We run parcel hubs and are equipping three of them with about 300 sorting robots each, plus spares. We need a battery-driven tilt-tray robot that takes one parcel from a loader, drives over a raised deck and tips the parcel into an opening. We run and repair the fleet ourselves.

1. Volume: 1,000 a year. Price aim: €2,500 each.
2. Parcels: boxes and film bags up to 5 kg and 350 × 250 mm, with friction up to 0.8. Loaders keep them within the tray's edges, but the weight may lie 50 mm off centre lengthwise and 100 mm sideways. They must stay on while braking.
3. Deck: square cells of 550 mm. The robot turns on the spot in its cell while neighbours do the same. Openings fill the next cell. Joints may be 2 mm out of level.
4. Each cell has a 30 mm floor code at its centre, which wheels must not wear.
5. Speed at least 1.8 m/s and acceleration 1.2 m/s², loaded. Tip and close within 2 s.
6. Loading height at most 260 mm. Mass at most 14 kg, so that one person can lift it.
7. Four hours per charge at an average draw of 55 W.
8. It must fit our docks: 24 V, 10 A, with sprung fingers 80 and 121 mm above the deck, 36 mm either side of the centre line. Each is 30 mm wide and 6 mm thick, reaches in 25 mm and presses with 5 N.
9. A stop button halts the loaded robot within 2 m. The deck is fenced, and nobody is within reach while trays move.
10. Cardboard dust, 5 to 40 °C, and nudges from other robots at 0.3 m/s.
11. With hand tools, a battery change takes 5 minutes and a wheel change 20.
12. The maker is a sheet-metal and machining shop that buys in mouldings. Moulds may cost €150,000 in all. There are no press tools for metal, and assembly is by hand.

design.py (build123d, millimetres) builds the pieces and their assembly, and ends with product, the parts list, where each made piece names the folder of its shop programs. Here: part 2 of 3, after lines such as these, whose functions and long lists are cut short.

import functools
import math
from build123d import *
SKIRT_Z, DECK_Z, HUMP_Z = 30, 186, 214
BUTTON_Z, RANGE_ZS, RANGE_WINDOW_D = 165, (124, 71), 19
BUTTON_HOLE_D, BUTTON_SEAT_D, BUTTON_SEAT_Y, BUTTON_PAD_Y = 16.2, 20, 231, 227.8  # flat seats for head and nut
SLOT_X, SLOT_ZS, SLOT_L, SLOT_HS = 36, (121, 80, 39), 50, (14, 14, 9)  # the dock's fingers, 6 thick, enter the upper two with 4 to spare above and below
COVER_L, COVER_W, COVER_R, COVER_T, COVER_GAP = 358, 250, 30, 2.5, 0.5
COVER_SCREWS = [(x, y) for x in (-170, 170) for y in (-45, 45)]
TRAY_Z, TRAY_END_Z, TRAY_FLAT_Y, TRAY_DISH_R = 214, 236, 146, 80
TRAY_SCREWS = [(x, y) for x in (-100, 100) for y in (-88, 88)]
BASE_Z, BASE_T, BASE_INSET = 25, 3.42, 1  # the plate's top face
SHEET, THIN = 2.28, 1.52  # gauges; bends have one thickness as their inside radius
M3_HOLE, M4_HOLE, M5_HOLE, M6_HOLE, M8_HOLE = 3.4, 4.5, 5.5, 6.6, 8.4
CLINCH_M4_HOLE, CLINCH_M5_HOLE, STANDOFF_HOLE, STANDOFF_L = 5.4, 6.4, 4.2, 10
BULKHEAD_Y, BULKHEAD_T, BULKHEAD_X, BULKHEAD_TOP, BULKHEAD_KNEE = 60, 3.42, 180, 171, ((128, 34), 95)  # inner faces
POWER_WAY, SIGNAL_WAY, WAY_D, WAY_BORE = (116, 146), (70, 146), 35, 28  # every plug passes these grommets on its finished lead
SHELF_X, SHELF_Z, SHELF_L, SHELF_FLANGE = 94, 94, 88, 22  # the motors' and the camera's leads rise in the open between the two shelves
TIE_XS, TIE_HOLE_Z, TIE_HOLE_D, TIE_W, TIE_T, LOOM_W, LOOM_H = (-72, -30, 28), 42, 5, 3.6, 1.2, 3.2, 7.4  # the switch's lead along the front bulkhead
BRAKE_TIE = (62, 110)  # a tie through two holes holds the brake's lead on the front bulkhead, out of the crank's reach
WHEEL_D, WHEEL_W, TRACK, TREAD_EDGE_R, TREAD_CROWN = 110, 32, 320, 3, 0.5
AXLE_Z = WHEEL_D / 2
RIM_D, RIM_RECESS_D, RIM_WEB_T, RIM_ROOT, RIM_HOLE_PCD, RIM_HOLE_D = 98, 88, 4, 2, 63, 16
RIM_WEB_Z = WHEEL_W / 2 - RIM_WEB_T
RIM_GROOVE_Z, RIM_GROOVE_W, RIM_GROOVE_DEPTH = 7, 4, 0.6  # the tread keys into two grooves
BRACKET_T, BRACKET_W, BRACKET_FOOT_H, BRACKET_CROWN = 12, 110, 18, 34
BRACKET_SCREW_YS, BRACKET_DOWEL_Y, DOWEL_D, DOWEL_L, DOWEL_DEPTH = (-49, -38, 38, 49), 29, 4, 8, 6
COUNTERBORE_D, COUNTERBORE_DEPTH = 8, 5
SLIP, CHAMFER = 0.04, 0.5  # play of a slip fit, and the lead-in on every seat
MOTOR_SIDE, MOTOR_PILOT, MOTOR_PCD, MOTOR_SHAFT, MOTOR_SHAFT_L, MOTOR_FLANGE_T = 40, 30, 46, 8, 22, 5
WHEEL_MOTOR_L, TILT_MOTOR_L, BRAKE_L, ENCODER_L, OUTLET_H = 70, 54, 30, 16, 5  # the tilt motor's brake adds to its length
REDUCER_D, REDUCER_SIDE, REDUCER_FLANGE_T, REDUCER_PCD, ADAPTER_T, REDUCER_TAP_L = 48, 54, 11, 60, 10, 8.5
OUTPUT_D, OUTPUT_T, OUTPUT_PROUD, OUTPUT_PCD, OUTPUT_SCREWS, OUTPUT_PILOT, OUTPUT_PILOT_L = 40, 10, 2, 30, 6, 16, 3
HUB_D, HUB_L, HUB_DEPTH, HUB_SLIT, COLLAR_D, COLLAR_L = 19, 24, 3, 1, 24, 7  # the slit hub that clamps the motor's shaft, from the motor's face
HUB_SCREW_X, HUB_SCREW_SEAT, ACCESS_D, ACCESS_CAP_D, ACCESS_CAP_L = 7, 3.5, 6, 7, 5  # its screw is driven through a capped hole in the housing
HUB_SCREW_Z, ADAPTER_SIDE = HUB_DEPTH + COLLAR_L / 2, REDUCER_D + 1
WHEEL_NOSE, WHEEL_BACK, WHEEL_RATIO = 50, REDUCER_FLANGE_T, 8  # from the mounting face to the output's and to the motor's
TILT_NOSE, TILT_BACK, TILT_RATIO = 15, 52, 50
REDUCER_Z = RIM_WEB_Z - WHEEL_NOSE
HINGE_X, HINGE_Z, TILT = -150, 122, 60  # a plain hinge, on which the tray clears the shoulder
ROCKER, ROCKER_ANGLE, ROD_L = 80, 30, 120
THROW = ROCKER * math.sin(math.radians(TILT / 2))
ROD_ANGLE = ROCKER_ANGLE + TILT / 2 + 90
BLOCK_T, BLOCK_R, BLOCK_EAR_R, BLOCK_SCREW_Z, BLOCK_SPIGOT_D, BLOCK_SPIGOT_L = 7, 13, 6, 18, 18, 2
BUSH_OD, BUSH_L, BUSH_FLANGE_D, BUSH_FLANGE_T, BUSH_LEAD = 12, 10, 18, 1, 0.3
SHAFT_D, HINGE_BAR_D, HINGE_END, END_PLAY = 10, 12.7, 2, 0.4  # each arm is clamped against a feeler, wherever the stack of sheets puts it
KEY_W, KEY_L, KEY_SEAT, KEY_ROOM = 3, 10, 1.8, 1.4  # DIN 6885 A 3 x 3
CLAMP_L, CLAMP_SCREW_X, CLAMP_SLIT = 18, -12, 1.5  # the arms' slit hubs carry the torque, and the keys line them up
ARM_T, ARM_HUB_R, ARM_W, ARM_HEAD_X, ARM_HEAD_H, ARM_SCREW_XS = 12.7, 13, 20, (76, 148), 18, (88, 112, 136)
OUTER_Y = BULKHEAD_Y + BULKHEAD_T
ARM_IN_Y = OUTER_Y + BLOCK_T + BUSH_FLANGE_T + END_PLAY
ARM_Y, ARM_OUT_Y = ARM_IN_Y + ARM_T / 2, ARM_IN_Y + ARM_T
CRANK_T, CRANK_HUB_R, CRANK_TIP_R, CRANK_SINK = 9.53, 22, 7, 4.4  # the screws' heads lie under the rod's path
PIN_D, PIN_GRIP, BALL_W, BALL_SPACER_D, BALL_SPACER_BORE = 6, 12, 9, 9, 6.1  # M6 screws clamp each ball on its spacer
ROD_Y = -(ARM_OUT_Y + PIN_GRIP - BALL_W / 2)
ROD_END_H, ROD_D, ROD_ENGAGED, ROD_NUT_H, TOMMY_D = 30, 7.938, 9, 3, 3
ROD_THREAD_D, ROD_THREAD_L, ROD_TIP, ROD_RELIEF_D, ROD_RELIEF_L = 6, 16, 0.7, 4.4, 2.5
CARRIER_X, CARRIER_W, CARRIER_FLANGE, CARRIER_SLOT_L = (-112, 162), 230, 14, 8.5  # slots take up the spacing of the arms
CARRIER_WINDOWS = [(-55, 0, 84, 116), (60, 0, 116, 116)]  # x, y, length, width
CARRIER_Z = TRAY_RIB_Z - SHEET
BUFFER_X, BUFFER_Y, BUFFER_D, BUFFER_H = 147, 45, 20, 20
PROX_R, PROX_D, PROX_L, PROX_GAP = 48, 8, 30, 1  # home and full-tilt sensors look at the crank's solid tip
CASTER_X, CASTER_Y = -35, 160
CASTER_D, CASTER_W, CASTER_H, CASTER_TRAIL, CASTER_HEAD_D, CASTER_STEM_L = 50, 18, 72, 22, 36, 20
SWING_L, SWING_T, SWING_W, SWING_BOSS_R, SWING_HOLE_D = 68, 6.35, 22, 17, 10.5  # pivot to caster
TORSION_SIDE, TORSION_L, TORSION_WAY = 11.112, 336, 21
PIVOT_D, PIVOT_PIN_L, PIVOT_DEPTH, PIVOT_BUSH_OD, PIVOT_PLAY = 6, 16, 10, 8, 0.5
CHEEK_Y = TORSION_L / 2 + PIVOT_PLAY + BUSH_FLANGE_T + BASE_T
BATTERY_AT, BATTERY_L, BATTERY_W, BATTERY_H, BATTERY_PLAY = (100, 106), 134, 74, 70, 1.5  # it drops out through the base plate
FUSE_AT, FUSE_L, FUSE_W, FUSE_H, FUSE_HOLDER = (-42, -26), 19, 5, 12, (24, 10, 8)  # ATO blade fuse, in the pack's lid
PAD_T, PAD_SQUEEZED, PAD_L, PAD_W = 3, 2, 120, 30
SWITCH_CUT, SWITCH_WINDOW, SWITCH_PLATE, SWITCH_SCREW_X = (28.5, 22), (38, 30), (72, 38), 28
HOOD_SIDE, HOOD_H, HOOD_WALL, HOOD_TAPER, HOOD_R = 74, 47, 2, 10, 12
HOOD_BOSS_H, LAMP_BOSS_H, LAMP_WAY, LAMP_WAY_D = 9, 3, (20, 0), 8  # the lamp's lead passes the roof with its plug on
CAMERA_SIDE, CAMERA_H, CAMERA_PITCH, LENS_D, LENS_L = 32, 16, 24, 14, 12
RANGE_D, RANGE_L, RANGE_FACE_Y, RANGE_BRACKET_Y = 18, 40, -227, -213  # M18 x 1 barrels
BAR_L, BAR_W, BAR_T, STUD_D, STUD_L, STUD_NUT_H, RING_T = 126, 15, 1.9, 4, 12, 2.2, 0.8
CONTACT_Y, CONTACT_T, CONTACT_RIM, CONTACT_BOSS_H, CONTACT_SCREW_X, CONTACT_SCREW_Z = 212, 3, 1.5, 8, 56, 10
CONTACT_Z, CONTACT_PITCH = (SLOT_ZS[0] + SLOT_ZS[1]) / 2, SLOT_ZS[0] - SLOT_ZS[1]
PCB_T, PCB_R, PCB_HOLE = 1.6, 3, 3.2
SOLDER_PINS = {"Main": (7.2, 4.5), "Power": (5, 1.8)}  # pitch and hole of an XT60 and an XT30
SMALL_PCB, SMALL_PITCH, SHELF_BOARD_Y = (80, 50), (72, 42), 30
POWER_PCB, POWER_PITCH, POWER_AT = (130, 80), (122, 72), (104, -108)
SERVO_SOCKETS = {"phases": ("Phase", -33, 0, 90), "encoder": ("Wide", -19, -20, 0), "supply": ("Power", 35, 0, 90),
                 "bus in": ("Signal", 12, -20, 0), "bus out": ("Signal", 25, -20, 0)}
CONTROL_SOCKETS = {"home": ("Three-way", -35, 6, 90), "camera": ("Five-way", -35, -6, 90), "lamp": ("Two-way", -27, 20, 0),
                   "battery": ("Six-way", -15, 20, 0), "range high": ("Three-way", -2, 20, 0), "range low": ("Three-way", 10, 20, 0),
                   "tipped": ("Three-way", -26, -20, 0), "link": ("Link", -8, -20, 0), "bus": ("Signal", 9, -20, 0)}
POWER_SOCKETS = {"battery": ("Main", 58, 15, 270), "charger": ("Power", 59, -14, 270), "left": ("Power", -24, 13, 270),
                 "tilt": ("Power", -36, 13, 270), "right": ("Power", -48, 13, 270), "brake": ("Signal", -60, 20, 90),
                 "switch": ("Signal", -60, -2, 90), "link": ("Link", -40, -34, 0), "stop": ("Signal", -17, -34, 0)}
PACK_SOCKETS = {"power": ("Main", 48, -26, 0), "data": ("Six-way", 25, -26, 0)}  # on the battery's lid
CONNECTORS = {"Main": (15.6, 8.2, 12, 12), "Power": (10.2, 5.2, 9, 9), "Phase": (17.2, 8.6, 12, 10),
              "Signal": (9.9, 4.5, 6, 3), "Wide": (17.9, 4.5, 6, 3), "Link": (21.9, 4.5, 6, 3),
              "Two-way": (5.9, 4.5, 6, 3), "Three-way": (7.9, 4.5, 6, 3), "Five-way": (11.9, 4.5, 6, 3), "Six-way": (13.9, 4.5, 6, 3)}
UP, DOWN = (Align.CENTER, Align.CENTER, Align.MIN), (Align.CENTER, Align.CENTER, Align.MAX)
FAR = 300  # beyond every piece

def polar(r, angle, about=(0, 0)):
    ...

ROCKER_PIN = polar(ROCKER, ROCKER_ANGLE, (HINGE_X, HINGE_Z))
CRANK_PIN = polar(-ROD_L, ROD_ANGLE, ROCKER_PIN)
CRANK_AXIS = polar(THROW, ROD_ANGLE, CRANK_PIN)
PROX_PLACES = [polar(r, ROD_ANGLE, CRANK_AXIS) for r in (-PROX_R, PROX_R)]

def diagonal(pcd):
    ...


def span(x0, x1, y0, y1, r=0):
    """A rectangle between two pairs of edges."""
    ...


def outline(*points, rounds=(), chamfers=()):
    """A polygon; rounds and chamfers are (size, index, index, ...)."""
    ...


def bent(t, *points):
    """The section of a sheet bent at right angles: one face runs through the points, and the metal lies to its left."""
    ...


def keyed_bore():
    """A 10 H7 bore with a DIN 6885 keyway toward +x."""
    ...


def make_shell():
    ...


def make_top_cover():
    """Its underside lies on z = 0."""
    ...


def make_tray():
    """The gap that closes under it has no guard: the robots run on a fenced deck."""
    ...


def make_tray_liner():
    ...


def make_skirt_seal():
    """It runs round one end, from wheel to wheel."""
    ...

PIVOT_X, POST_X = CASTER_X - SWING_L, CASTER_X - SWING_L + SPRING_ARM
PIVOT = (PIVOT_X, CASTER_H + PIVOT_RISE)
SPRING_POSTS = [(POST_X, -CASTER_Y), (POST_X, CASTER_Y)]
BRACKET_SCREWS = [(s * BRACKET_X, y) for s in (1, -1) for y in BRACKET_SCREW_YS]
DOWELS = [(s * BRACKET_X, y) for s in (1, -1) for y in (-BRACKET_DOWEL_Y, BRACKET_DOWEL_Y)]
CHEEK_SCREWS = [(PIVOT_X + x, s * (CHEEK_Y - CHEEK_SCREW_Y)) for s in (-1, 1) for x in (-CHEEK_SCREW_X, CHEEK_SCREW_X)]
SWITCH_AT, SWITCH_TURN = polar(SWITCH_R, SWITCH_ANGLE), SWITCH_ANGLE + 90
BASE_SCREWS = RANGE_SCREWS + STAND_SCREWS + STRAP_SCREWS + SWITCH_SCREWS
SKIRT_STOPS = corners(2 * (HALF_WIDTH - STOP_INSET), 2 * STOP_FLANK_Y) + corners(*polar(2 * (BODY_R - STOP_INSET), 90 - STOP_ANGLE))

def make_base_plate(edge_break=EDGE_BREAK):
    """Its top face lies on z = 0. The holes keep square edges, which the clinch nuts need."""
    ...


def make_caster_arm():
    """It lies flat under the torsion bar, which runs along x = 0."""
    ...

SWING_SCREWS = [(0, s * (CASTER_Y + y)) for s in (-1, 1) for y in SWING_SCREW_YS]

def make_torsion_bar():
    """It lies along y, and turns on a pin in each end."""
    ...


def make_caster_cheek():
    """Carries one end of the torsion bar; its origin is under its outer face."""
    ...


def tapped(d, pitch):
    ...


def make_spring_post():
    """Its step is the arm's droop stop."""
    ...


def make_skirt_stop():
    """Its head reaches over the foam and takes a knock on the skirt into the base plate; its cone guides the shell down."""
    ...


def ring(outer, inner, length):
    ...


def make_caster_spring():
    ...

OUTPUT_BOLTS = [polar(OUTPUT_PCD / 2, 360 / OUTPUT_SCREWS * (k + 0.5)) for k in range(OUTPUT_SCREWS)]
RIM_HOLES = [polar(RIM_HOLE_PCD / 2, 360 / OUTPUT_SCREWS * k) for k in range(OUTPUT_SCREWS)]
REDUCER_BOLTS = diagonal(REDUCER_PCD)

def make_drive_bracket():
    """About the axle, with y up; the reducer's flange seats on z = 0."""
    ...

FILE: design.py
def rim_section(bore):
    with BuildSketch() as s:
        add(span(bore / 2, RIM_D / 2, -WHEEL_W / 2, WHEEL_W / 2))
        with Locations((RIM_D / 2, -RIM_GROOVE_Z), (RIM_D / 2, RIM_GROOVE_Z)):
            Rectangle(2 * RIM_GROOVE_DEPTH, RIM_GROOVE_W, mode=Mode.SUBTRACT)
    return s.sketch


def make_wheel_rim():
    """Dished over the reducer's barrel, so that the tread runs between the bearings of the output flange."""
    face, recess, pilot = WHEEL_W / 2, RIM_RECESS_D / 2, OUTPUT_PILOT / 2
    with BuildPart() as p:
        with BuildSketch(Plane.XZ):
            add(rim_section(OUTPUT_PILOT))
            add(outline((0, -face), (recess, -face), (recess, RIM_WEB_Z), (pilot + CHAMFER, RIM_WEB_Z), (pilot, RIM_WEB_Z + CHAMFER), (0, RIM_WEB_Z + CHAMFER),
                        chamfers=[(RIM_ROOT, 2)]), mode=Mode.SUBTRACT)
        revolve(axis=Axis.Z)
        with Locations(*RIM_HOLES):
            Hole(RIM_HOLE_D / 2)
        with Locations(*OUTPUT_BOLTS):
            Hole(M4_HOLE / 2)
    return p.part


def make_tread():
    with BuildPart() as p:
        with BuildSketch(Plane.XZ):
            half, edge = WHEEL_W / 2, WHEEL_D / 2 - TREAD_CROWN
            add(outline((RIM_RECESS_D / 2, -half), (edge, -half), (WHEEL_D / 2, 0), (edge, half), (RIM_RECESS_D / 2, half), rounds=[(TREAD_EDGE_R, 1, 3), (WHEEL_D / 2, 2)]))
            add(rim_section(RIM_RECESS_D), mode=Mode.SUBTRACT)
        revolve(axis=Axis.Z)
    return p.part


# ======================================================================== Tilt linkage


def make_hinge_block():
    """It seats on the bulkhead at z = 0."""
    with BuildPart() as p:
        with BuildSketch() as s:
            Circle(BLOCK_R)
            lean = math.degrees(math.acos((BLOCK_R - BLOCK_EAR_R) / BLOCK_SCREW_Z))
            for end in (-1, 1):
                ear = (end * BLOCK_SCREW_Z, 0)
                add(outline(polar(end * BLOCK_R, -lean), polar(end * BLOCK_EAR_R, -lean, ear), polar(end * BLOCK_EAR_R, lean, ear), polar(end * BLOCK_R, lean)))
                with Locations(ear):
                    Circle(BLOCK_EAR_R)
        extrude(amount=BLOCK_T)
        Cylinder(BLOCK_SPIGOT_D / 2, BLOCK_SPIGOT_L, align=DOWN)
        with Locations((0, 0, BLOCK_T)):
            CounterSinkHole(BUSH_OD / 2, BUSH_OD / 2 + BUSH_LEAD, counter_sink_angle=90)
        with GridLocations(2 * BLOCK_SCREW_Z, 0, 2, 1):
            Hole(2)  # M4
    return p.part


HINGE_SHOULDER, HINGE_HALF = BULKHEAD_Y - 1, ARM_OUT_Y + HINGE_END


def make_hinge_shaft():
    r = (SHAFT_D - SLIP) / 2
    with BuildPart() as p:
        with BuildSketch(Plane.XZ):
            add(outline((0, 0), (HINGE_BAR_D / 2, 0), (HINGE_BAR_D / 2, HINGE_SHOULDER), (r, HINGE_SHOULDER), (r, HINGE_HALF), (0, HINGE_HALF), chamfers=[(CHAMFER, 4)]))
        revolve(axis=Axis.Z)
        with BuildSketch(Plane.YZ.offset(SHAFT_D / 2 - KEY_SEAT)), Locations((0, ARM_Y)):
            SlotOverall(KEY_L, KEY_W, rotation=90)
        extrude(amount=KEY_SEAT, mode=Mode.SUBTRACT)
        mirror(about=Plane.XY)
    return p.part


def arm_outline(stock=0):
    """About the hinge, with y up; stock is left on the face that the carrier lies on."""
    top, (near, far), slope = CARRIER_Z - HINGE_Z, ARM_HEAD_X, math.tan(math.radians(ROCKER_ANGLE))
    rise, under = ARM_W / 2 / math.cos(math.radians(ROCKER_ANGLE)), top - ARM_HEAD_H
    with BuildSketch() as s:
        add(outline(polar(ARM_W / 2, ROCKER_ANGLE - 90), ((under + rise) / slope, under), (far, under), (far, top + stock), (near, top + stock),
                    (near, near * slope + rise), polar(ARM_W / 2, ROCKER_ANGLE + 90), rounds=[(10, 1, 5), (4, 2)]))
        Circle(ARM_HUB_R)
        add(outline((0, -ARM_HUB_R), (0, ARM_HUB_R), (-CLAMP_L, ARM_HUB_R), (-CLAMP_L, -ARM_HUB_R), rounds=[(1.5, 2, 3)]))
    return s.sketch


def make_tray_arm():
    with BuildPart() as p:
        with BuildSketch():
            add(arm_outline())
            add(keyed_bore(), mode=Mode.SUBTRACT)
            add(span(-FAR, 0, -CLAMP_SLIT / 2, CLAMP_SLIT / 2), mode=Mode.SUBTRACT)
        extrude(amount=ARM_T)
        with Locations(Plane.XZ.offset(ARM_HUB_R)), Locations((CLAMP_SCREW_X, ARM_T / 2)):
            CounterBoreHole(2.5, M5_HOLE / 2, ARM_HUB_R, 2 * ARM_HUB_R)  # M5 beyond the slit
        with Locations(polar(ROCKER, ROCKER_ANGLE)):
            Hole(PIN_D / 2)  # M6, for the push rod's pin
        with Locations(Plane.ZX.offset(CARRIER_Z - HINGE_Z)), Locations(*[(ARM_T / 2, x) for x in ARM_SCREW_XS]):
            add(tapped(5, 0.8), mode=Mode.SUBTRACT)
    return p.part


def crank_outline():
    lean, tip = math.degrees(math.acos((CRANK_HUB_R - CRANK_TIP_R) / PROX_R)), (PROX_R, 0)
    with BuildSketch() as s:
        add(outline(polar(CRANK_HUB_R, -lean), polar(CRANK_TIP_R, -lean, tip), polar(CRANK_TIP_R, lean, tip), polar(CRANK_HUB_R, lean)))
        Circle(CRANK_HUB_R)
        with Locations(tip):
            Circle(CRANK_TIP_R)
    return s.sketch


def make_crank():
    """It seats on the reducer's output flange at z = 0."""
    with BuildPart() as p:
        with BuildSketch():
            add(crank_outline())
        extrude(amount=CRANK_T)
        with Locations(Plane.XY.reverse()):
            CounterSinkHole(OUTPUT_PILOT / 2, OUTPUT_PILOT / 2 + CHAMFER, counter_sink_angle=90)
        with Locations(*[(x, y, CRANK_T) for x, y in OUTPUT_BOLTS]):
            CounterBoreHole(M4_HOLE / 2, COUNTERBORE_D / 2, CRANK_SINK)
        with Locations((THROW, 0)):
            Hole(PIN_D / 2)  # M6, for the push rod's pin
    return p.part


ROD_HALF = ROD_L / 2 - ROD_END_H + ROD_ENGAGED


def make_push_rod():
    """Threaded left-hand at +z and right-hand at -z: a bar in its cross hole turns it to set the tray on its buffers."""
    neck = ROD_HALF - ROD_THREAD_L
    with BuildPart() as p:
        with BuildSketch(Plane.XZ):
            add(outline((0, 0), (ROD_D / 2, 0), (ROD_D / 2, neck - ROD_RELIEF_L), (ROD_RELIEF_D / 2, neck - ROD_RELIEF_L), (ROD_RELIEF_D / 2, neck),
                        (ROD_THREAD_D / 2, neck), (ROD_THREAD_D / 2, ROD_HALF), (0, ROD_HALF), chamfers=[(ROD_TIP, 6)]))
        revolve(axis=Axis.Z)
        mirror(about=Plane.XY)
        with Locations(Plane.YZ):
            Hole(TOMMY_D / 2)
    return p.part


def make_ball_spacer():
    return ring(BALL_SPACER_D, BALL_SPACER_BORE, PIN_GRIP - BALL_W)


CARRIER_SCREWS = [(HINGE_X + x, y) for y in (-ARM_Y, ARM_Y) for x in ARM_SCREW_XS]


def make_tray_carrier():
    """Its top face lies on z = 0."""
    half = CARRIER_W / 2
    with BuildPart() as p:
        with BuildSketch(Plane.YZ.offset(CARRIER_X[0])):
            add(bent(SHEET, (half, -CARRIER_FLANGE), (half, 0), (-half, 0), (-half, -CARRIER_FLANGE)))
        extrude(amount=CARRIER_X[1] - CARRIER_X[0])
        with BuildSketch():
            for x, y, length, width in CARRIER_WINDOWS:
                with Locations((x, y)):
                    RectangleRounded(length, width, 15)
            with Locations(*[(x, y) for x, y in CARRIER_SCREWS if y > 0]):
                SlotOverall(CARRIER_SLOT_L, M5_HOLE, rotation=90)
        extrude(amount=-SHEET, mode=Mode.SUBTRACT)
        with Locations(*[(x, y) for x, y in CARRIER_SCREWS if y < 0]):
            Hole(M5_HOLE / 2)
        with Locations(*TRAY_SCREWS):
            Hole(CLINCH_M5_HOLE / 2)
    return p.part


# ======================================================================== Bought: motors and reducers


def motor_section(side):
    """A square whose corners are fluted for the flange screws."""
    with BuildSketch() as s:
        Rectangle(side, side)
        with GridLocations(MOTOR_SIDE, MOTOR_SIDE, 2, 2):
            RectangleRounded(16, 16, 4, mode=Mode.SUBTRACT)
    return s.sketch


def motor_outlets(length):
    """How far behind the flange face the phase lead and the encoder lead leave."""
    return length - ENCODER_L - 8, length - ENCODER_L / 2


def make_motor_case(length):
    body = length - ENCODER_L
    with BuildPart() as p:
        Box(MOTOR_SIDE, MOTOR_SIDE, MOTOR_FLANGE_T, align=DOWN)
        fillet(p.edges().filter_by(Axis.Z), 3)
        Cylinder(MOTOR_PILOT / 2 - 0.01, 2.5, align=UP)
        with BuildSketch():
            add(motor_section(MOTOR_SIDE))
        extrude(amount=-body)
        with Locations(Plane.YZ), Locations((0, -motor_outlets(length)[0])):
            Cylinder(4.5, MOTOR_SIDE / 2 + OUTLET_H, align=UP)
        with Locations(*diagonal(MOTOR_PCD)):
            Hole(M4_HOLE / 2, MOTOR_FLANGE_T)
        with Locations((0, 0, -7)):
            Cylinder(10, body - 12, align=DOWN, mode=Mode.SUBTRACT)
        Hole(MOTOR_SHAFT / 2 + 0.03)
    return p.part


def make_motor_encoder(length):
    with BuildPart() as p:
        with BuildSketch(Plane.XY.offset(ENCODER_L - length)):
            add(motor_section(MOTOR_SIDE - 1))
        extrude(amount=-ENCODER_L)
        with Locations(Plane.YZ), Locations((0, -motor_outlets(length)[1])):
            Cylinder(4, MOTOR_SIDE / 2 + OUTLET_H, align=UP)
        with Locations((0, 0, ENCODER_L - length)):
            Hole(MOTOR_SHAFT / 2 + 0.5, 9)
    return p.part


def make_motor_brake(length):
    """It sits between the case and the encoder."""
    front = ENCODER_L - length
    with BuildPart() as p:
        with BuildSketch(Plane.XY.offset(front)):
            add(motor_section(MOTOR_SIDE))
        extrude(amount=-BRAKE_L)
        with Locations(Plane.YZ), Locations((0, front - BRAKE_L / 2)):
            Cylinder(3.5, MOTOR_SIDE / 2 + OUTLET_H, align=UP)
        Hole(MOTOR_SHAFT / 2 + 0.5)
    return p.part


def make_motor_rotor(length, brake=0):
    body = length - ENCODER_L
    with BuildPart() as p:
        with Locations((0, 0, MOTOR_SHAFT_L)):
            Cylinder(MOTOR_SHAFT / 2, MOTOR_SHAFT_L + body + brake + 8, align=DOWN)
        chamfer(p.edges().sort_by(Axis.Z)[-1], CHAMFER)
        with Locations((0, 0, -7.1)):
            Cylinder(9.6, body - 12.2, align=DOWN)
    return p.part


def hub_screw_line(back, y=0):
    """On the axis of the screw that draws a reducer's hub shut; z points out of the access hole."""
    return Pos(HUB_SCREW_X, y, HUB_SCREW_Z - back) * Rot(-90, 0, 0)


def make_reducer_housing(nose, back):
    """Its square flange seats on z = 0, and its barrel is the pilot."""
    end, neck, bore = nose - OUTPUT_PROUD, nose - OUTPUT_T, OUTPUT_D / 2
    with BuildPart() as p:
        with Locations((0, 0, end)):
            Cylinder((REDUCER_D - SLIP) / 2, end + back, align=DOWN)
        chamfer(p.edges().sort_by(Axis.Z)[-1], CHAMFER)
        with BuildSketch():
            RectangleRounded(REDUCER_SIDE, REDUCER_SIDE, 4)
        extrude(amount=-REDUCER_FLANGE_T)
        with BuildSketch(Plane.XY.offset(-back)):
            RectangleRounded(ADAPTER_SIDE, ADAPTER_SIDE, 8)
        extrude(amount=ADAPTER_T)
        with BuildSketch(Plane.XZ):
            add(outline((0, end), (bore + 0.03, end), (bore + 0.03, neck), (bore + 1.1, neck), (bore + 1.1, 28 - back), (10, 28 - back), (10, 3 - back),
                        (MOTOR_PILOT / 2, 3 - back), (MOTOR_PILOT / 2, -back), (0, -back)))
        revolve(axis=Axis.Z, mode=Mode.SUBTRACT)
        with Locations((0, 0, -back)):
            Cylinder(COLLAR_D / 2 + 1, HUB_DEPTH + COLLAR_L + 0.5, align=UP, mode=Mode.SUBTRACT)
        with Locations(hub_screw_line(back)):
            Cylinder(ACCESS_D / 2, REDUCER_SIDE, align=UP, mode=Mode.SUBTRACT)
        with Locations(*REDUCER_BOLTS):
            Cylinder(2, REDUCER_TAP_L, align=DOWN, mode=Mode.SUBTRACT)  # M4
        with Locations(*[(x, y, -back) for x, y in diagonal(MOTOR_PCD)]):
            Cylinder(2, REDUCER_TAP_L, align=UP, mode=Mode.SUBTRACT)  # M4
    return p.part


def make_reducer_input(nose, back):
    """The sun gear, with its slit hub. The motor's shaft slides in by hand; at 2 N m the M3 screw makes the hub hold about 4 N m."""
    bore, depth = (MOTOR_SHAFT + SLIP / 2) / 2, MOTOR_SHAFT_L + 1 - HUB_DEPTH
    with BuildPart() as p:
        with Locations((0, 0, HUB_DEPTH - back)):
            Cylinder(COLLAR_D / 2, COLLAR_L, align=UP)
            Cylinder(HUB_D / 2, HUB_L, align=UP)
            Cylinder(4, back + nose - OUTPUT_T - HUB_DEPTH - 4, align=UP)
            Cylinder(bore, depth, align=UP, mode=Mode.SUBTRACT)
            Cone(bore + CHAMFER, bore, CHAMFER, align=UP, mode=Mode.SUBTRACT)
        with BuildSketch(Plane.XY.offset(HUB_DEPTH - back)):
            add(span(0, COLLAR_D, -HUB_SLIT / 2, HUB_SLIT / 2))
        extrude(amount=depth, mode=Mode.SUBTRACT)
        with BuildSketch(Plane.XY.offset(HUB_DEPTH - back)):  # a flat for the screw's head
            add(span(HUB_SCREW_X - ACCESS_D / 2, COLLAR_D, HUB_SCREW_SEAT, COLLAR_D))
        extrude(amount=COLLAR_L, mode=Mode.SUBTRACT)
        with Locations(hub_screw_line(back)):
            Cylinder(M3_HOLE / 2, COLLAR_D, align=UP, mode=Mode.SUBTRACT)
            Cylinder(1.5, COLLAR_D, align=DOWN, mode=Mode.SUBTRACT)  # M3 beyond the slit
    return p.part


def make_reducer_cap():
    """Its head seats on z = 0, and its rubber stem is squeezed in the access hole."""
    with BuildPart() as p:
        Cylinder(ACCESS_D / 2 + 0.15, ACCESS_CAP_L, align=DOWN)
        chamfer(p.edges().sort_by(Axis.Z)[0], CHAMFER)
        Cylinder(ACCESS_CAP_D / 2, 1, align=UP)
    return p.part


def make_reducer_output(nose, back):
    """The planet carrier and its flange."""
    neck = nose - OUTPUT_T
    with BuildPart() as p:
        with Locations((0, 0, nose)):
            Cylinder(OUTPUT_PILOT / 2 - 0.01, OUTPUT_PILOT_L, align=UP)
            chamfer(p.edges().sort_by(Axis.Z)[-1], CHAMFER)
            Cylinder(OUTPUT_D / 2, OUTPUT_T + 1, align=DOWN)
        with Locations((0, 0, neck - 0.1)):
            Cylinder(OUTPUT_D / 2 + 1, neck + back - 28.2, align=DOWN)
        with Locations((0, 0, neck - 3.9)):
            Cylinder(4.1, nose + back, align=DOWN, mode=Mode.SUBTRACT)
        with Locations(*[(x, y, nose) for x, y in OUTPUT_BOLTS]):
            Cylinder(2, REDUCER_TAP_L, align=DOWN, mode=Mode.SUBTRACT)  # M4
    return p.part


# ======================================================================== Bought: bushes, casters and fasteners


def make_bush(bore, outer, length, flange):
    """As fitted: it is sold oversize for an H7 seat, and its flange lies against what pushes on it."""
    with BuildPart() as p:
        Cylinder(outer / 2, length - BUSH_FLANGE_T, align=DOWN)
        chamfer(p.edges().sort_by(Axis.Z)[0], 0.3)
        Cylinder(flange / 2, BUSH_FLANGE_T, align=UP)
        Hole(bore / 2 + 0.02)
    return p.part


def make_key():
    """It lies along x, on the floor of its keyway at z = 0."""
    with BuildPart() as p:
        with BuildSketch():
            SlotOverall(KEY_L, KEY_W)
        extrude(amount=KEY_W)
        chamfer(p.edges().filter_by(Plane.XY), 0.2)
    return p.part


def make_dowel(d, length):
    with BuildPart() as p:
        Cylinder(d / 2, length, align=UP)
        chamfer(p.edges().filter_by(GeomType.CIRCLE), 0.4)
    return p.part


def make_caster_head():
    with BuildPart() as p:
        Cylinder(CASTER_HEAD_D / 2, 4, align=DOWN)
        fillet(p.edges().sort_by(Axis.Z)[-1], 2)
        Cylinder(6, 8.4, align=DOWN)
        with Locations((0, 0, -6.4)):
            Cylinder(8.5, 2, align=DOWN)  # the king pin's riveted end
        Cylinder(4, CASTER_STEM_L, align=UP)  # M8
        chamfer(p.edges().sort_by(Axis.Z)[-1], 1)
    return p.part


def make_caster_swivel():
    axle = (CASTER_TRAIL, CASTER_D / 2 - CASTER_H)
    with BuildPart() as p:
        with BuildSketch(Plane.XY.offset(-4.2)):
            Circle(CASTER_HEAD_D / 2)
            Circle(6.1, mode=Mode.SUBTRACT)
        extrude(amount=-2)
        with BuildSketch(Plane.XZ.offset(11), Plane.XZ.offset(-13)):
            add(outline((-12, -6), polar(7.8, 215, axle), polar(7.8, 15, axle), (12, -6)))
            with Locations(axle):
                Circle(7.8)
        extrude(amount=2)
        with BuildSketch(Plane.XZ), Locations(axle):
            Circle(3)
        extrude(amount=15, both=True)
    return p.part


def make_caster_wheel():
    with BuildPart() as p:
        with Locations(Location((CASTER_TRAIL, 0, CASTER_D / 2 - CASTER_H), (90, 0, 0))):
            Cylinder(CASTER_D / 2, CASTER_W)
            fillet(p.edges().filter_by(GeomType.CIRCLE), 3.6)
            Cylinder(18.5, CASTER_W, mode=Mode.SUBTRACT)
            Cylinder(18.5, CASTER_W / 2)
            Cylinder(6.9, 21.6)
            Hole(3.1)
    return p.part


def make_rod_end():
    """The ball's centre is the origin, its bore runs along y, and the shank points to -z."""
    with BuildPart() as p:
        Cylinder(9, 6.75, rotation=(90, 0, 0))
        fillet(p.edges().filter_by(GeomType.CIRCLE), 1)
        with Locations((0, 0, -ROD_END_H)):
            Cylinder(5, ROD_END_H - 7.7, align=UP)
        with BuildSketch(Plane.XY.offset(-ROD_END_H)):
            RegularPolygon(5.5, 6, major_radius=False)
        extrude(amount=5)
        with Locations((0, 0, -ROD_END_H)):
            Cylinder(3, 12, align=UP, mode=Mode.SUBTRACT)  # M6
        Sphere(6.38, mode=Mode.SUBTRACT)
    return p.part


def make_rod_end_ball():
    with BuildPart() as p:
        Sphere(6.35)
        Box(13, BALL_W, 13, mode=Mode.INTERSECT)
        Cylinder(PIN_D / 2, BALL_W, rotation=(90, 0, 0), mode=Mode.SUBTRACT)
    return p.part


def make_screw(d, length, head_d, head_h, key, dome=False):
    """Its head bears on z = 0."""
    with BuildPart() as p:
        Cylinder(head_d / 2, head_h, align=UP)
        (fillet if dome else chamfer)(p.edges().sort_by(Axis.Z)[-1], head_h * (0.8 if dome else 0.1))
        Cylinder(d / 2, length, align=DOWN)
        chamfer(p.edges().sort_by(Axis.Z)[0], 0.12 * d)
        with BuildSketch(Plane.XY.offset(head_h)):
            RegularPolygon(key / 2, 6, major_radius=False)
        extrude(amount=-0.6 * head_h, mode=Mode.SUBTRACT)
    return p.part


@functools.cache
def make_cap_screw(d, length):
    return make_screw(d, length, {3: 5.5, 4: 7, 5: 8.5}[d], d, {3: 2.5, 4: 3, 5: 4}[d])  # ISO 4762


@functools.cache
def make_button_screw(d, length):
    return make_screw(d, length, {3: 5.7, 4: 7.6, 5: 9.5, 6: 10.5}[d], 0.55 * d, {3: 2, 4: 2.5, 5: 3, 6: 4}[d], dome=True)  # ISO 7380


def make_tapping_screw():
    return make_screw(2.9, 9.5, 5.5, 2.4, 2, dome=True)


def make_stud():
    """Its head, which is pressed in flush at z = 0, is left off"""
    with BuildPart() as p:
        Cylinder(STUD_D / 2, STUD_L, align=UP)
        chamfer(p.edges().sort_by(Axis.Z)[-1], CHAMFER)
    return p.part


def make_nut(d, flats, height):
    with BuildPart() as p:
        Cylinder(flats * 0.58, height, align=UP)
        chamfer(p.edges().filter_by(GeomType.CIRCLE), min(flats * 0.07, height / 3))
        with BuildSketch():
            RegularPolygon(flats / 2, 6, major_radius=False)
        extrude(amount=height, mode=Mode.INTERSECT)
        Hole(d / 2)
    return p.part


def make_lock_nut():
    with BuildPart() as p:
        add(make_nut(8, 13, 6.8))
        Cylinder(6.1, 9.2, align=UP)
        Hole(4)
    return p.part


def make_clinch_nut(d, shank, body):
    with BuildPart() as p:
        Cylinder(body / 2, 2, align=UP)
        Cylinder(shank / 2, 0.9, align=DOWN)
        Hole(d / 2)
    return p.part


def make_buffer_stud():
    with BuildPart() as p:
        Cylinder(BUFFER_D / 2, 1.5, align=DOWN)
        Cylinder(3, 18, align=UP)  # M6
    return p.part


def make_buffer():
    with BuildPart() as p:
        with Locations((0, 0, -1.5)):
            Cone(0.42 * BUFFER_D, BUFFER_D / 2, BUFFER_H - 1.5, align=DOWN)
        fillet(p.edges().sort_by(Axis.Z)[0], 2)
    return p.part


def make_grommet(hole, bore, outer, sheet):
    """The sheet lies from z = 0 up."""
    with BuildPart() as p:
        with BuildSketch(Plane.XZ):
            add(span(bore / 2, outer / 2, -3, sheet + 3, 1.4))
            add(span(hole / 2, outer, 0, sheet), mode=Mode.SUBTRACT)
        revolve(axis=Axis.Z)
    return p.part


def make_cable_tie():
    """Drawn shut round the bulkhead's web, which ends at x = 0, and the loom beside it."""
    with BuildPart() as p:
        with BuildSketch():
            add(span(-BULKHEAD_T - TIE_T, LOOM_W + TIE_T, -TIE_T, LOOM_H + TIE_T, TIE_T))
            add(span(-BULKHEAD_T, LOOM_W, 0, LOOM_H), mode=Mode.SUBTRACT)
        extrude(amount=TIE_W / 2, both=True)
        with Locations((LOOM_W, LOOM_H + 2.8)):
            Box(6.4, 4.6, 6.2)
    return p.part


# ======================================================================== Bought: electrics


def make_battery():
    with BuildPart() as p:
        Box(BATTERY_L, BATTERY_W, BATTERY_H, align=UP)
        fillet(p.edges(), 4)
        for kind, x, y, turn in PACK_SOCKETS.values():
            with Locations(Location((x, y, BATTERY_H), (0, 0, turn))):
                add(make_socket(kind))
        with Locations((*FUSE_AT, BATTERY_H)):
            Box(*FUSE_HOLDER, align=UP)
        with Locations((*FUSE_AT, BATTERY_H + 2)):
            Box(FUSE_L, FUSE_W, FUSE_H, align=UP, mode=Mode.SUBTRACT)
    return p.part


def make_fuse():
    """Its blades, which the holder hides, are left off"""
    with BuildPart() as p:
        Box(FUSE_L, FUSE_W, FUSE_H, align=UP)
        chamfer(p.edges().group_by(Axis.Z)[-1], CHAMFER)
    return p.part


def make_camera():
    """Its mounting face lies on z = 0, and the lens looks to -z."""
    with BuildPart() as p:
        Box(CAMERA_SIDE, CAMERA_SIDE, CAMERA_H, align=UP)
        chamfer(p.edges().filter_by(Axis.Z), 1.5)
        Cylinder(LENS_D / 2, LENS_L, align=DOWN)
        with Locations((0, 0, -LENS_L)):
            Cone(LENS_D / 2 - 1.5, 3, 1.5, align=UP, mode=Mode.SUBTRACT)
        with Locations(Plane.XZ), Locations((0, CAMERA_H / 2)):
            Cylinder(3, CAMERA_SIDE / 2 + 4, align=UP)
        with GridLocations(CAMERA_PITCH, CAMERA_PITCH, 2, 2):
            Cylinder(1.5, 7, align=UP, mode=Mode.SUBTRACT)  # M3
    return p.part


def make_barrel_sensor(d, length):
    """A threaded barrel whose sensing face lies on z = 0."""
    with BuildPart() as p:
        Cylinder(d / 2, length - 3, align=DOWN)
        chamfer(p.edges().filter_by(GeomType.CIRCLE), CHAMFER)
        Cylinder(2.5, length, align=DOWN)
        Hole(0.36 * d, 0.4)
    return p.part


def make_button_body():
    with BuildPart() as p:
        Cylinder(9, 2, align=UP)
        chamfer(p.edges().sort_by(Axis.Z)[-1], 0.8)
        Cylinder(8, 15, align=DOWN)  # M16 x 1
        Cylinder(7, 26, align=DOWN)
        with Locations((0, 0, 2)):
            Hole(6.1, 8)
        with Locations((0, 0, -26)), GridLocations(4, 0, 3, 1):
            Box(0.5, 2.8, 7, align=DOWN)
    return p.part


def make_button_cap():
    with BuildPart() as p:
        with Locations((0, 0, 2.3)):
            Cylinder(6, 5.8, align=DOWN)
        fillet(p.edges().sort_by(Axis.Z)[-1], 0.5)
    return p.part


SWITCH_TABS, SWITCH_DEPTH = [(0, 0), (10, 0)], 26


def make_switch_housing():
    """Its rim seats on the panel at z = 0."""
    length, width = SWITCH_CUT
    with BuildPart() as p:
        Box(31, 25, 2.2, align=UP)
        fillet(p.edges().filter_by(Axis.Z), 1)
        Box(length - 0.3, width - 0.3, 17, align=DOWN)
        with BuildSketch(Plane.XZ):  # snap wedges
            add(outline((length / 2 - 0.2, -SHEET + 0.3), (length / 2 + 0.55, -3.4), (length / 2 - 0.2, -11)))
            mirror(about=Plane.YZ)
        extrude(amount=5, both=True)
        with Locations((0, 0, -5.6)):
            Box(length - 2.3, width - 1.7, 10, align=UP, mode=Mode.SUBTRACT)
        with Locations(Location((0, 0, 1.1), (90, 0, 0))):
            Cylinder(0.65, width - 0.8, mode=Mode.SUBTRACT)
        with Locations(*SWITCH_TABS), Locations((0, 0, -17)):
            Box(0.8, 6.3, SWITCH_DEPTH - 17, align=DOWN)
    return p.part


def make_switch_rocker():
    r = SWITCH_CUT[0] / 2 - 1.3
    with BuildPart() as p:
        with BuildSketch(Plane.XZ), Locations(Location((0, 1.1), 8)):
            Circle(r)
            Polygon((0, 1.4), (-r, 3.2), (-r, -2), (r, -2), (r, 3.2), align=None, mode=Mode.INTERSECT)
        extrude(amount=SWITCH_CUT[1] / 2 - 1, both=True)
        with Locations(Location((0, 0, 1.1), (90, 0, 0))):
            Cylinder(0.6, SWITCH_CUT[1] - 0.9)
    return p.part


def make_ring_terminal():
    with BuildPart() as p:
        Cylinder(4.25, RING_T, align=UP)
        with Locations((5, 0)):
            Box(7, 4, RING_T, align=UP)
        with Locations(Plane.YZ.offset(7.8)), Locations((0, 2.5)):
            Cylinder(2.45, 10.5, align=UP)
        Hole(2.15)
    return p.part


def connector_nose(kind, play):
    """What of the plug goes into the socket; its cut corners let it in one way round only."""
    length, width = CONNECTORS[kind][0] / 2 - 0.6 + play, CONNECTORS[kind][1] / 2 - 0.6 + play
    return outline((-length, -width), (length, -width), (length, width), (-length, width), chamfers=[(1, 1, 2)])


def make_socket(kind):
    length, width, height, _ = CONNECTORS[kind]
    with BuildPart() as p:
        Box(length, width, height, align=UP)
        with BuildSketch(Plane.XY.offset(1.5)):
            add(connector_nose(kind, 0))
        extrude(amount=height, mode=Mode.SUBTRACT)
    return p.part


def make_plug(kind):
    length, width, height, grip = CONNECTORS[kind]
    with BuildPart() as p:
        with Locations((0, 0, height)):
            Box(length, width, grip, align=UP)
        chamfer(p.edges().group_by(Axis.Z)[-1], CHAMFER)
        with BuildSketch(Plane.XY.offset(1.5)):
            add(connector_nose(kind, 0))
        extrude(amount=height - 1.5)
    return p.part


# ======================================================================== Places


def forward(xz, y, turn=0):
    """On an axis along the robot, with local z to the front."""
    return Pos(xz[0], y, xz[1]) * Rot(90, 0, 0) * Rot(0, 0, turn)


def rearward(xz, y, turn=0):
    return Pos(xz[0], y, xz[1]) * Rot(-90, 0, 0) * Rot(0, 0, turn)


def above(points, z):
    return [Pos(x, y, z) for x, y in points]


def below(points, z):
    return [Pos(x, y, z) * OVER for x, y in points]


def each(frames, places):
    return [frame * place for frame in frames for place in places]


OVER = Rot(180, 0, 0)
HINGE, BASE_UNDER = (HINGE_X, HINGE_Z), BASE_Z - BASE_T
SIDES = [Rot(0, 0, turn) for turn in (0, 180)]  # left, right

AXLES = each(SIDES, [Plane((TRACK / 2, 0, AXLE_Z), x_dir=(0, 1, 0), z_dir=(1, 0, 0)).location])
REDUCERS = [axle * Pos(0, 0, REDUCER_Z) for axle in AXLES]
BRACKETS = each(REDUCERS, [Rot(0, 180, 0)])
MOTORS = [reducer * Pos(0, 0, -WHEEL_BACK) * turn for reducer, turn in zip(REDUCERS, SIDES)]  # leads to the rear
SHELVES = each(SIDES, [Pos(SHELF_X, 0, SHELF_Z)])
TILT_REDUCER = forward(CRANK_AXIS, -BULKHEAD_Y, 90)
TILT_MOTOR = TILT_REDUCER * Pos(0, 0, -TILT_BACK)
TILT_OUTPUT = forward(CRANK_AXIS, -BULKHEAD_Y, ROD_ANGLE - 180)
CRANK = TILT_OUTPUT * Pos(0, 0, TILT_NOSE)
ARMS = [forward(HINGE, -ARM_IN_Y), forward(HINGE, ARM_OUT_Y)]
KEYWAY = Pos(SHAFT_D / 2 - KEY_SEAT, 0, 0) * Rot(0, 90, 0)
BLOCKS = [forward(HINGE, -OUTER_Y, 90), rearward(HINGE, OUTER_Y, 90)]
PINS = [forward(pin, -ARM_OUT_Y) for pin in (CRANK_PIN, ROCKER_PIN)]
ROD_ENDS = [Pos(x, ROD_Y, z) * Rot(0, turn - ROD_ANGLE, 0) for (x, z), turn in ((CRANK_PIN, 270), (ROCKER_PIN, 90))]
PROXES = [forward(place, PROX_GAP - BULKHEAD_Y - TILT_NOSE) for place in PROX_PLACES]
RANGES = [forward((0, z), RANGE_FACE_Y) for z in RANGE_ZS]
CASTERS = [Pos(CASTER_X, s * CASTER_Y, CASTER_H) * Rot(0, 0, 90) for s in (-1, 1)]  # front, rear
SWINGS = [Pos(PIVOT_X, -CASTER_Y, CASTER_H + SWING_T) * OVER, Pos(PIVOT_X, CASTER_Y, CASTER_H)]
TORSION_BAR = Pos(PIVOT_X, 0, PIVOT[1])
BUFFERS = [(BUFFER_X, -BUFFER_Y), (BUFFER_X, BUFFER_Y)]
LOOM_Z = TIE_HOLE_Z + TIE_T / 2
TIES = [*[Plane((x, -OUTER_Y, LOOM_Z), x_dir=(0, -1, 0), z_dir=(-1, 0, 0)).location for x in TIE_XS],
        Pos(BRAKE_TIE[0] - LOOM_H / 2, -OUTER_Y, BRAKE_TIE[1]) * Rot(0, 0, -90)]
CONTACTS = rearward((0, CONTACT_Z), CONTACT_Y)
BARS = [rearward((0, z), CONTACT_Y) for z in SLOT_ZS[:2]]
BUTTON = forward((0, BUTTON_Z), -BUTTON_SEAT_Y)
SWITCH = Pos(*SWITCH_AT, BASE_Z) * Rot(0, 0, SWITCH_TURN) * OVER
BATTERY = Pos(*BATTERY_AT, BASE_UNDER + PAD_SQUEEZED)
CAMERA = Pos(0, 0, BASE_Z + HOOD_H)
LAMP_Z = BASE_Z + HOOD_H - HOOD_WALL - LAMP_BOSS_H
SHELF_BOARD_Z, POWER_BOARD_Z = SHELF_Z - THIN + STANDOFF_L, BASE_UNDER + STANDOFF_L
BOARDS = {"left": (Pos(SHELF_X, -SHELF_BOARD_Y, SHELF_BOARD_Z), SERVO_SOCKETS, "Servo board-1"),
          "right": (Pos(-SHELF_X, -SHELF_BOARD_Y, SHELF_BOARD_Z) * Rot(0, 0, 180), SERVO_SOCKETS, "Servo board-2"),
          "tilt": (Pos(-SHELF_X, SHELF_BOARD_Y, SHELF_BOARD_Z) * Rot(0, 0, 180), SERVO_SOCKETS, "Servo board-3"),
          "control": (Pos(SHELF_X, SHELF_BOARD_Y, SHELF_BOARD_Z), CONTROL_SOCKETS, "Control board-1"),
          "power": (Pos(*POWER_AT, POWER_BOARD_Z), POWER_SOCKETS, "Power board-1")}
# each socket's kind, place and carrier; the last bus socket takes the terminating plug
PORTS = {(name, port): (kind, place * Pos(x, y, PCB_T) * Rot(0, 0, turn), copy)
         for name, (place, sockets, copy) in BOARDS.items() for port, (kind, x, y, turn) in sockets.items()}
PORTS |= {("pack", port): (kind, BATTERY * Pos(x, y, BATTERY_H) * Rot(0, 0, turn), "Battery-1") for port, (kind, x, y, turn) in PACK_SOCKETS.items()}


def ports(kind):
    return [(place, copy) for k, place, copy in PORTS.values() if k == kind]


def board_sockets(kind):
    return [place * make_socket(kind) for place, copy in ports(kind) if copy != "Battery-1"]


def plugs(kind):
    return [place * make_plug(kind) for place, _ in ports(kind)]


def at(place, x=0, y=0, z=0):
    return tuple((place * Pos(x, y, z)).position)


def plug(name, port, level, along=0):
    """Where a lead leaves its plug, and its first corner straight above, at that level."""
    kind, place, _ = PORTS[name, port]
    x, y, z = at(place, along, 0, sum(CONNECTORS[kind][2:]))
    return [(x, y, z), (x, y, level)]


def into(name, port, level, along=0):
    return plug(name, port, level, along)[::-1]


def lead(d, colour, *points):
    """A cable in straight runs through the points, whose corners are bent at a little over three diameters."""
    points = [Vector(p) for p in points]
    ways = [(b - a).normalized() for a, b in zip(points, points[1:])]
    through = [(points[0], ways[0])]
    for corner, a, b in zip(points[1:], ways, ways[1:]):
        reach = 3.2 * d * math.tan(math.radians(a.get_angle(b)) / 2)
        through += [(corner - a * reach, a), (corner + b * reach, b)]
    through.append((points[-1], ways[-1]))
    return {"d": d, "finish": f"{colour} rubber", "through": [["chassis", [round(v, 2) for v in p], [round(v, 3) for v in w]] for p, w in through]}


def outlet(motor, length, which, beyond=0):
    return at(motor, MOTOR_SIDE / 2 + OUTLET_H + beyond, 0, -motor_outlets(length)[which])


def wheel_leads(name, motor, side):
    x, y = side * (SHELF_X - SHELF_L / 2 - 9), 41
    return [lead(4.5, "orange", outlet(motor, WHEEL_MOTOR_L, 0), outlet(motor, WHEEL_MOTOR_L, 0, 16), (x + side * 3, y, 76), (x + side * 3, y, 143), *into(name, "phases", 143)),
            lead(4, "green", outlet(motor, WHEEL_MOTOR_L, 1), outlet(motor, WHEEL_MOTOR_L, 1, 14), (x - side * 3, y, 73), (x - side * 3, y, 136), *into(name, "encoder", 136))]


def way(centre, y, dx=0, dz=0):
    return centre[0] + dx, y, centre[1] + dz


def run(centre, y0, y1, dx=0, dz=0):
    """A straight run through a cable way."""
    return [way(centre, y, dx, dz) for y in (y0, y1)]


def harness():
    tab = at(SWITCH, SWITCH_TABS[1][0] / 2, 0, -SWITCH_DEPTH)
    high, low = [at(sensor, 0, 0, -RANGE_L) for sensor in RANGES]
    home, tipped = [at(sensor, 0, 0, -PROX_L) for sensor in PROXES]
    brake = [at(TILT_MOTOR, MOTOR_SIDE / 2 + OUTLET_H + rise, 0, ENCODER_L - TILT_MOTOR_L - BRAKE_L / 2) for rise in (0, 10)]
    loom_y, loom_z, riser = -OUTER_Y - LOOM_W / 2, LOOM_Z + LOOM_H / 2, (42, -32)
    tied = [(BRAKE_TIE[0], loom_y, BRAKE_TIE[1] + z) for z in (7, -20)]
    cables = []
    for colour, bar, pole in (("red", BARS[0], -1), ("black", BARS[1], 1)):
        # the loop over the pack lets it drop through the hatch before its plugs are pulled
        main, charge = (pole * SOLDER_PINS[kind][0] / 2 for kind in ("Main", "Power"))
        start, end = plug("pack", "power", 136 - 3 * pole, -main), into("power", "battery", 85, main)
        cables.append(lead(4.5, colour, *start, (start[0][0], 135 + main, 146 - 5 * pole), *run(POWER_WAY, 135 + main, end[0][1], -pole * 2.5, -3), *end))
        (x, y, z), end = at(bar, 18.3, 0, -STUD_NUT_H - 2.5), into("power", "charger", 80, charge)
        cables.append(lead(3, colour, (x, y, z), (34, y, z), (34, 186, z), *run(POWER_WAY, 155 + 6 * pole, end[0][1], pole * 2, 3), *end))
    return cables + [
        lead(4.5, "red", *plug("power", "left", 90), *run(POWER_WAY, -84, -50, 3, -8), *into("left", "supply", 138)),
        lead(4.5, "red", *plug("power", "tilt", 95), *run(POWER_WAY, -90, -30, -8, 3), (40, -10, 171), (-60, 10, 171), *into("tilt", "supply", 150)),
        lead(4.5, "red", *plug("power", "right", 105), *run(POWER_WAY, -97, -38, -4, 8), (40, -22, 171), (-60, -22, 171), *into("right", "supply", 150)),
        *wheel_leads("left", MOTORS[0], 1),
        *wheel_leads("right", MOTORS[1], -1),
        lead(4.5, "orange", outlet(TILT_MOTOR, TILT_MOTOR_L, 0), outlet(TILT_MOTOR, TILT_MOTOR_L, 0, 16), *into("tilt", "phases", 163)),
        lead(4, "green", outlet(TILT_MOTOR, TILT_MOTOR_L + BRAKE_L, 1), outlet(TILT_MOTOR, TILT_MOTOR_L + BRAKE_L, 1, 14), (-36, 50, 161), *into("tilt", "encoder", 161)),
        lead(3, "blue", *brake, (20, 30, 161), *run(SIGNAL_WAY, -36, -80, -7, 6), *tied, (BRAKE_TIE[0], -78, 56), *into("power", "brake", 56)),
        lead(3, "purple", *plug("control", "bus", 126), *into("left", "bus in", 126)),
        lead(3, "purple", *plug("left", "bus out", 132), (96, -42, 132), (48, -16, 127), (20, 0, 163), (-50, 2, 165), *into("tilt", "bus in", 140)),
        lead(3, "purple", *plug("tilt", "bus out", 128), *into("right", "bus in", 128)),
        lead(4.5, "grey", *plug("power", "link", 90), *run(SIGNAL_WAY, -115, -30, -2, 1), *into("control", "link", 140)),
        lead(3, "yellow", at(BUTTON, 0, 0, -33), at(BUTTON, 0, 0, -56), (70, -165, 150), *into("power", "stop", 110)),
        lead(3, "red", tab, (*tab[:2], 65), (-125, -72, loom_z), (TIE_XS[0] - 20, loom_y, loom_z), (TIE_XS[-1] + 12, loom_y, loom_z), (35, -82, 56), *into("power", "switch", 56)),
        lead(3, "grey", *plug("pack", "data", 116), (112, 125, 122), *run(POWER_WAY, 112, 36, -8, -1), (81, 28, 140), *into("control", "battery", 128)),
        lead(3.5, "black", high, (0, -170, high[2]), *run(SIGNAL_WAY, -130, -25, 4, 5), *into("control", "range high", 145)),
        lead(3.5, "black", low, (0, low[1] + 11.5, low[2]), (0, low[1] + 11.5, 108), *run(SIGNAL_WAY, -145, -30, 7, -1), *into("control", "range low", 135)),
        lead(3, "black", home, (home[0], -15, home[2]), (30, 10, 128), *into("control", "home", 128)),
        lead(3, "black", tipped, (tipped[0], -30, tipped[2]), (-30, -14, 158), (24, -14, 156), (50, 10, 151), *into("control", "tipped", 151)),
        lead(3, "grey", at(CAMERA, 0, -CAMERA_SIDE / 2 - 4, CAMERA_H / 2), at(CAMERA, 0, riser[1], CAMERA_H / 2), at(CAMERA, *riser, CAMERA_H / 2), (*riser, 124), *into("control", "camera", 124)),
        lead(2.5, "white", (*LAMP_WAY, LAMP_Z), (*LAMP_WAY, 84), (riser[0] + 3, 0, 84), (riser[0] + 3, 0, 131), *into("control", "lamp", 131)),
    ]


def arm_stop(x, z, face):
    """The angle at which the caster arm's face, that far above its pivot, meets the point (x, z)."""
    x, z = x - PIVOT[0], z - PIVOT[1]
    return round(math.degrees(math.atan2(z, x) - math.asin(face / math.hypot(x, z))), 2)


def copies(name, count, first=1):
    return [f"{name}-{k}" for k in range(first, first + count)]


def share(name, count, k):
    """The copies of a piece that belong to unit k, when each unit has that many."""
    return copies(name, count, count * (k - 1) + 1)


def put(what, direction=None, travel=30, **more):
    return {"put": [what] if isinstance(what, str) else what, **({"from": list(direction), "travel": travel} if direction else {}), **more}


def group(name, *steps):
    return {"group": name, "steps": list(steps)}


def female(d, pitch, start, end, **more):
    return {"male": False, "d": d, "pitch": pitch, "from": list(start), "to": list(end), **more}


def male(d, pitch, start, end):
    return {**female(d, pitch, start, end), "male": True}


def made(name, material, finish, **more):
    return {name: {"folder": name.lower().replace(" ", "_"), "material": material, "finish": finish, **more}}


def bought(name, sold_as, material=None, finish=None, grams=None, **more):
    return {name: {"bought": sold_as, **({"material": material, "finish": finish, "grams": grams} if material else {}), **more}}


def gearmotor_pieces(use, watts, ratio, nose, back, motor_grams, reducer_grams, brake=False):
    motor = f"brushless servo motor 24 V {watts} W, 3000 rpm, 40 mm flange, encoder 2500 lines" + ", spring brake 0.32 N m 24 V 6 W" * brake
    reducer = f"planetary reducer size 48, {ratio}:1, output flange 40 on its own bearings, 1.2 kN"

    def taps(points, z, way):
        return [female(4, 0.7, (x, y, z), (x, y, z + way * REDUCER_TAP_L)) for x, y in points]

    return {**bought(f"{use} motor case", motor, "aluminium, steel and copper", "black paint", motor_grams[0]),
            **bought(f"{use} motor rotor", motor, "steel and magnets", "bright steel", motor_grams[1]),
            **(bought(f"{use} motor brake", motor, "steel and copper", "black paint", 160) if brake else {}),
            **bought(f"{use} motor encoder", motor, "PBT", "dark red plastic", 30),
            **bought(f"{use} reducer housing", reducer, "steel and aluminium", "aluminium", reducer_grams[0], threads=taps(REDUCER_BOLTS, 0, -1) + taps(diagonal(MOTOR_PCD), -back, 1)),
            **bought(f"{use} reducer input", reducer, "steel", "blackened steel", 35,
                     threads=[female(3, 0.5, *(at(hub_screw_line(back, y)) for y in (-HUB_SLIT / 2, -math.sqrt((COLLAR_D / 2) ** 2 - HUB_SCREW_X ** 2))))]),
            **bought(f"{use} reducer cap", "push-in rubber cap for a 6 mm hole", "rubber", "black rubber", 0.2),
            **bought(f"{use} reducer output", reducer, "steel", "ground steel", reducer_grams[1], threads=taps(OUTPUT_BOLTS, nose, -1))}


def gearmotor_steps(use, k, back, access, *more):
    """Motor onto reducer, from the side named by back; then the hub is drawn shut, from the side named by access."""
    return group(f"{use} gearmotor {k}".lower(),
                 put([f"{use} reducer {part}-{k}" for part in ("housing", "input", "output")]),
                 put([f"{use} motor {part}-{k}" for part in ("case", "rotor", "encoder", *more)], back),
                 put(share(f"{use} motor screw", 4, k), back, 100),
                 put(f"{use} hub screw-{k}", access, 40), put(f"{use} reducer cap-{k}", access, 10))


def drive_steps(k, side):
    out, back = (side, 0, 0), (-side, 0, 0)
    return [gearmotor_steps("Wheel", k, back, (0, 0, 1)),
            group(f"wheel {k}", put(f"Wheel rim-{k}"), put(f"Tread-{k}", in_place="poured")),
            group(f"drive unit {k}", put(f"Drive bracket-{k}"), put(f"@wheel gearmotor {k}", back, 70), put(share("Wheel reducer screw", 4, k), out, 60),
                  put(f"@wheel {k}", out, 40), put(share("Wheel screw", OUTPUT_SCREWS, k), out))]


def connectors(part, carrier):
    return [f"{kind} {part}-{k}" for kind in CONNECTORS for k, (_, copy) in enumerate(ports(kind), 1) if copy == carrier]


def caster(k):
    return [f"Caster {part}-{k}" for part in ("head", "swivel", "wheel")]


def wheel_body(k):
    return [f"{name}-{k}" for name in ("Wheel rim", "Tread", "Wheel reducer output")] + share("Wheel screw", OUTPUT_SCREWS, k)


def hinge(name, on, moves, point, axis, **more):
    return {"name": name, "type": "hinge", "on": on, "moves": moves, "at": list(point), "axis": list(axis), **more}


if __name__ == "__main__":
    m3x6, m3x12, m4x8, m4x10, m4x12 = (make_button_screw(*size) for size in ((3, 6), (3, 12), (4, 8), (4, 10), (4, 12)))
    m5x8, m5x10, m5x12, m6x20 = (make_button_screw(*size) for size in ((5, 8), (5, 10), (5, 12), (6, 20)))
    cap_m3x10, cap_m4x12, cap_m4x14, cap_m4x20, cap_m5x25 = (make_cap_screw(*size) for size in ((3, 10), (4, 12), (4, 14), (4, 20), (5, 25)))
    tapping = make_tapping_screw()
    clinch_m4, clinch_m5 = make_clinch_nut(4, CLINCH_M4_HOLE, 7.9), make_clinch_nut(5, CLINCH_M5_HOLE, 8.7)
    standoff = ring(STANDOFF_HOLE, 3, STANDOFF_L)  # its hexagon head, pressed in flush, is left off
    rod_end, rod_end_ball, rod_nut = make_rod_end(), make_rod_end_ball(), make_nut(6, 10, ROD_NUT_H)

    def many(piece, places):
        return [place * piece for place in places]

    assembly = Compound(children=[
        Pos(0, 0, BASE_Z) * make_base_plate(),  # Base plate-1
        Location() * make_shell(),  # Shell-1
        Pos(0, 0, DECK_Z - COVER_T) * make_top_cover(),  # Top cover-1
        Location() * make_tray(),  # Tray-1
        Pos(0, 0, TRAY_Z) * make_tray_liner(),  # Tray liner-1
        *many(make_skirt_seal(), [Pos(0, 0, BASE_Z) * Rot(0, 0, turn) for turn in (0, 180)]),  # Skirt seal
        *many(make_skirt_stop(), above(SKIRT_STOPS, BASE_Z)),  # Skirt stop
        *many(m5x12, below(SKIRT_STOPS, BASE_UNDER)),  # Skirt stop screw
        *many(m5x12, above(COVER_SCREWS, DECK_Z)),  # Cover screw
        *many(clinch_m5, below(BASE_SCREWS, BASE_UNDER)),  # Base nut
        *many(m5x8, above(BASE_SCREWS, BASE_Z + SHEET)),  # Base screw
        # drive units
        *many(make_drive_bracket(), BRACKETS),  # Drive bracket
        *many(make_dowel(DOWEL_D, DOWEL_L), above(DOWELS, BASE_UNDER)),  # Dowel
        *many(m5x12, below(BRACKET_SCREWS, BASE_UNDER)),  # Bracket screw
        *many(make_reducer_housing(WHEEL_NOSE, WHEEL_BACK), REDUCERS),  # Wheel reducer housing
        *many(make_reducer_input(WHEEL_NOSE, WHEEL_BACK), REDUCERS),  # Wheel reducer input
        *many(make_reducer_output(WHEEL_NOSE, WHEEL_BACK), REDUCERS),  # Wheel reducer output
        *many(cap_m4x14, each(REDUCERS, above(REDUCER_BOLTS, BRACKET_T - COUNTERBORE_DEPTH))),  # Wheel reducer screw
        *many(make_motor_case(WHEEL_MOTOR_L), MOTORS),  # Wheel motor case
        *many(make_motor_rotor(WHEEL_MOTOR_L), MOTORS),  # Wheel motor rotor
        *many(make_motor_encoder(WHEEL_MOTOR_L), MOTORS),  # Wheel motor encoder
        *many(cap_m4x12, each(MOTORS, below(diagonal(MOTOR_PCD), -MOTOR_FLANGE_T))),  # Wheel motor screw
        *many(cap_m3x10, each(REDUCERS, [hub_screw_line(WHEEL_BACK, HUB_SCREW_SEAT)])),  # Wheel hub screw
        *many(make_reducer_cap(), each(REDUCERS, [hub_screw_line(WHEEL_BACK, REDUCER_SIDE / 2)])),  # Wheel reducer cap
        *many(make_wheel_rim(), AXLES),  # Wheel rim
        *many(make_tread(), AXLES),  # Tread
        *many(m4x10, each(AXLES, above(OUTPUT_BOLTS, WHEEL_W / 2))),  # Wheel screw
        # casters
        *many(make_caster_head(), CASTERS),  # Caster head
        *many(make_caster_swivel(), CASTERS),  # Caster swivel
        *many(make_caster_wheel(), CASTERS),  # Caster wheel
        *many(make_lock_nut(), each(CASTERS, [Pos(0, 0, SWING_T)])),  # Caster nut
        *many(make_caster_arm(), SWINGS),  # Caster arm
        TORSION_BAR * make_torsion_bar(),  # Torsion bar-1
        *many(cap_m4x20, each([TORSION_BAR], above(SWING_SCREWS, TORSION_SIDE / 2))),  # Caster screw
        *many(make_dowel(PIVOT_D, PIVOT_PIN_L), [face(PIVOT, s * (TORSION_L / 2 - PIVOT_DEPTH)) for face, s in ((forward, -1), (rearward, 1))]),  # Caster pin
        *many(make_caster_cheek(), [Pos(PIVOT_X, s * CHEEK_Y, BASE_Z) * turn for s, turn in zip((-1, 1), SIDES[::-1])]),  # Caster cheek
        *many(make_bush(PIVOT_D, PIVOT_BUSH_OD, 4, 12), [face(PIVOT, s * (CHEEK_Y - BASE_T)) for face, s in ((rearward, -1), (forward, 1))]),  # Caster bush
        *many(clinch_m5, above(CHEEK_SCREWS, BASE_Z + BASE_T)),  # Cheek nut
        *many(m5x10, below(CHEEK_SCREWS, BASE_UNDER)),  # Cheek screw
        *many(make_spring_post(), above(SPRING_POSTS, BASE_Z)),  # Spring post
        *many(m5x12, below(SPRING_POSTS, BASE_UNDER)),  # Post screw
        *many(make_caster_spring(), above(SPRING_POSTS, CASTER_H + SWING_T)),  # Caster spring
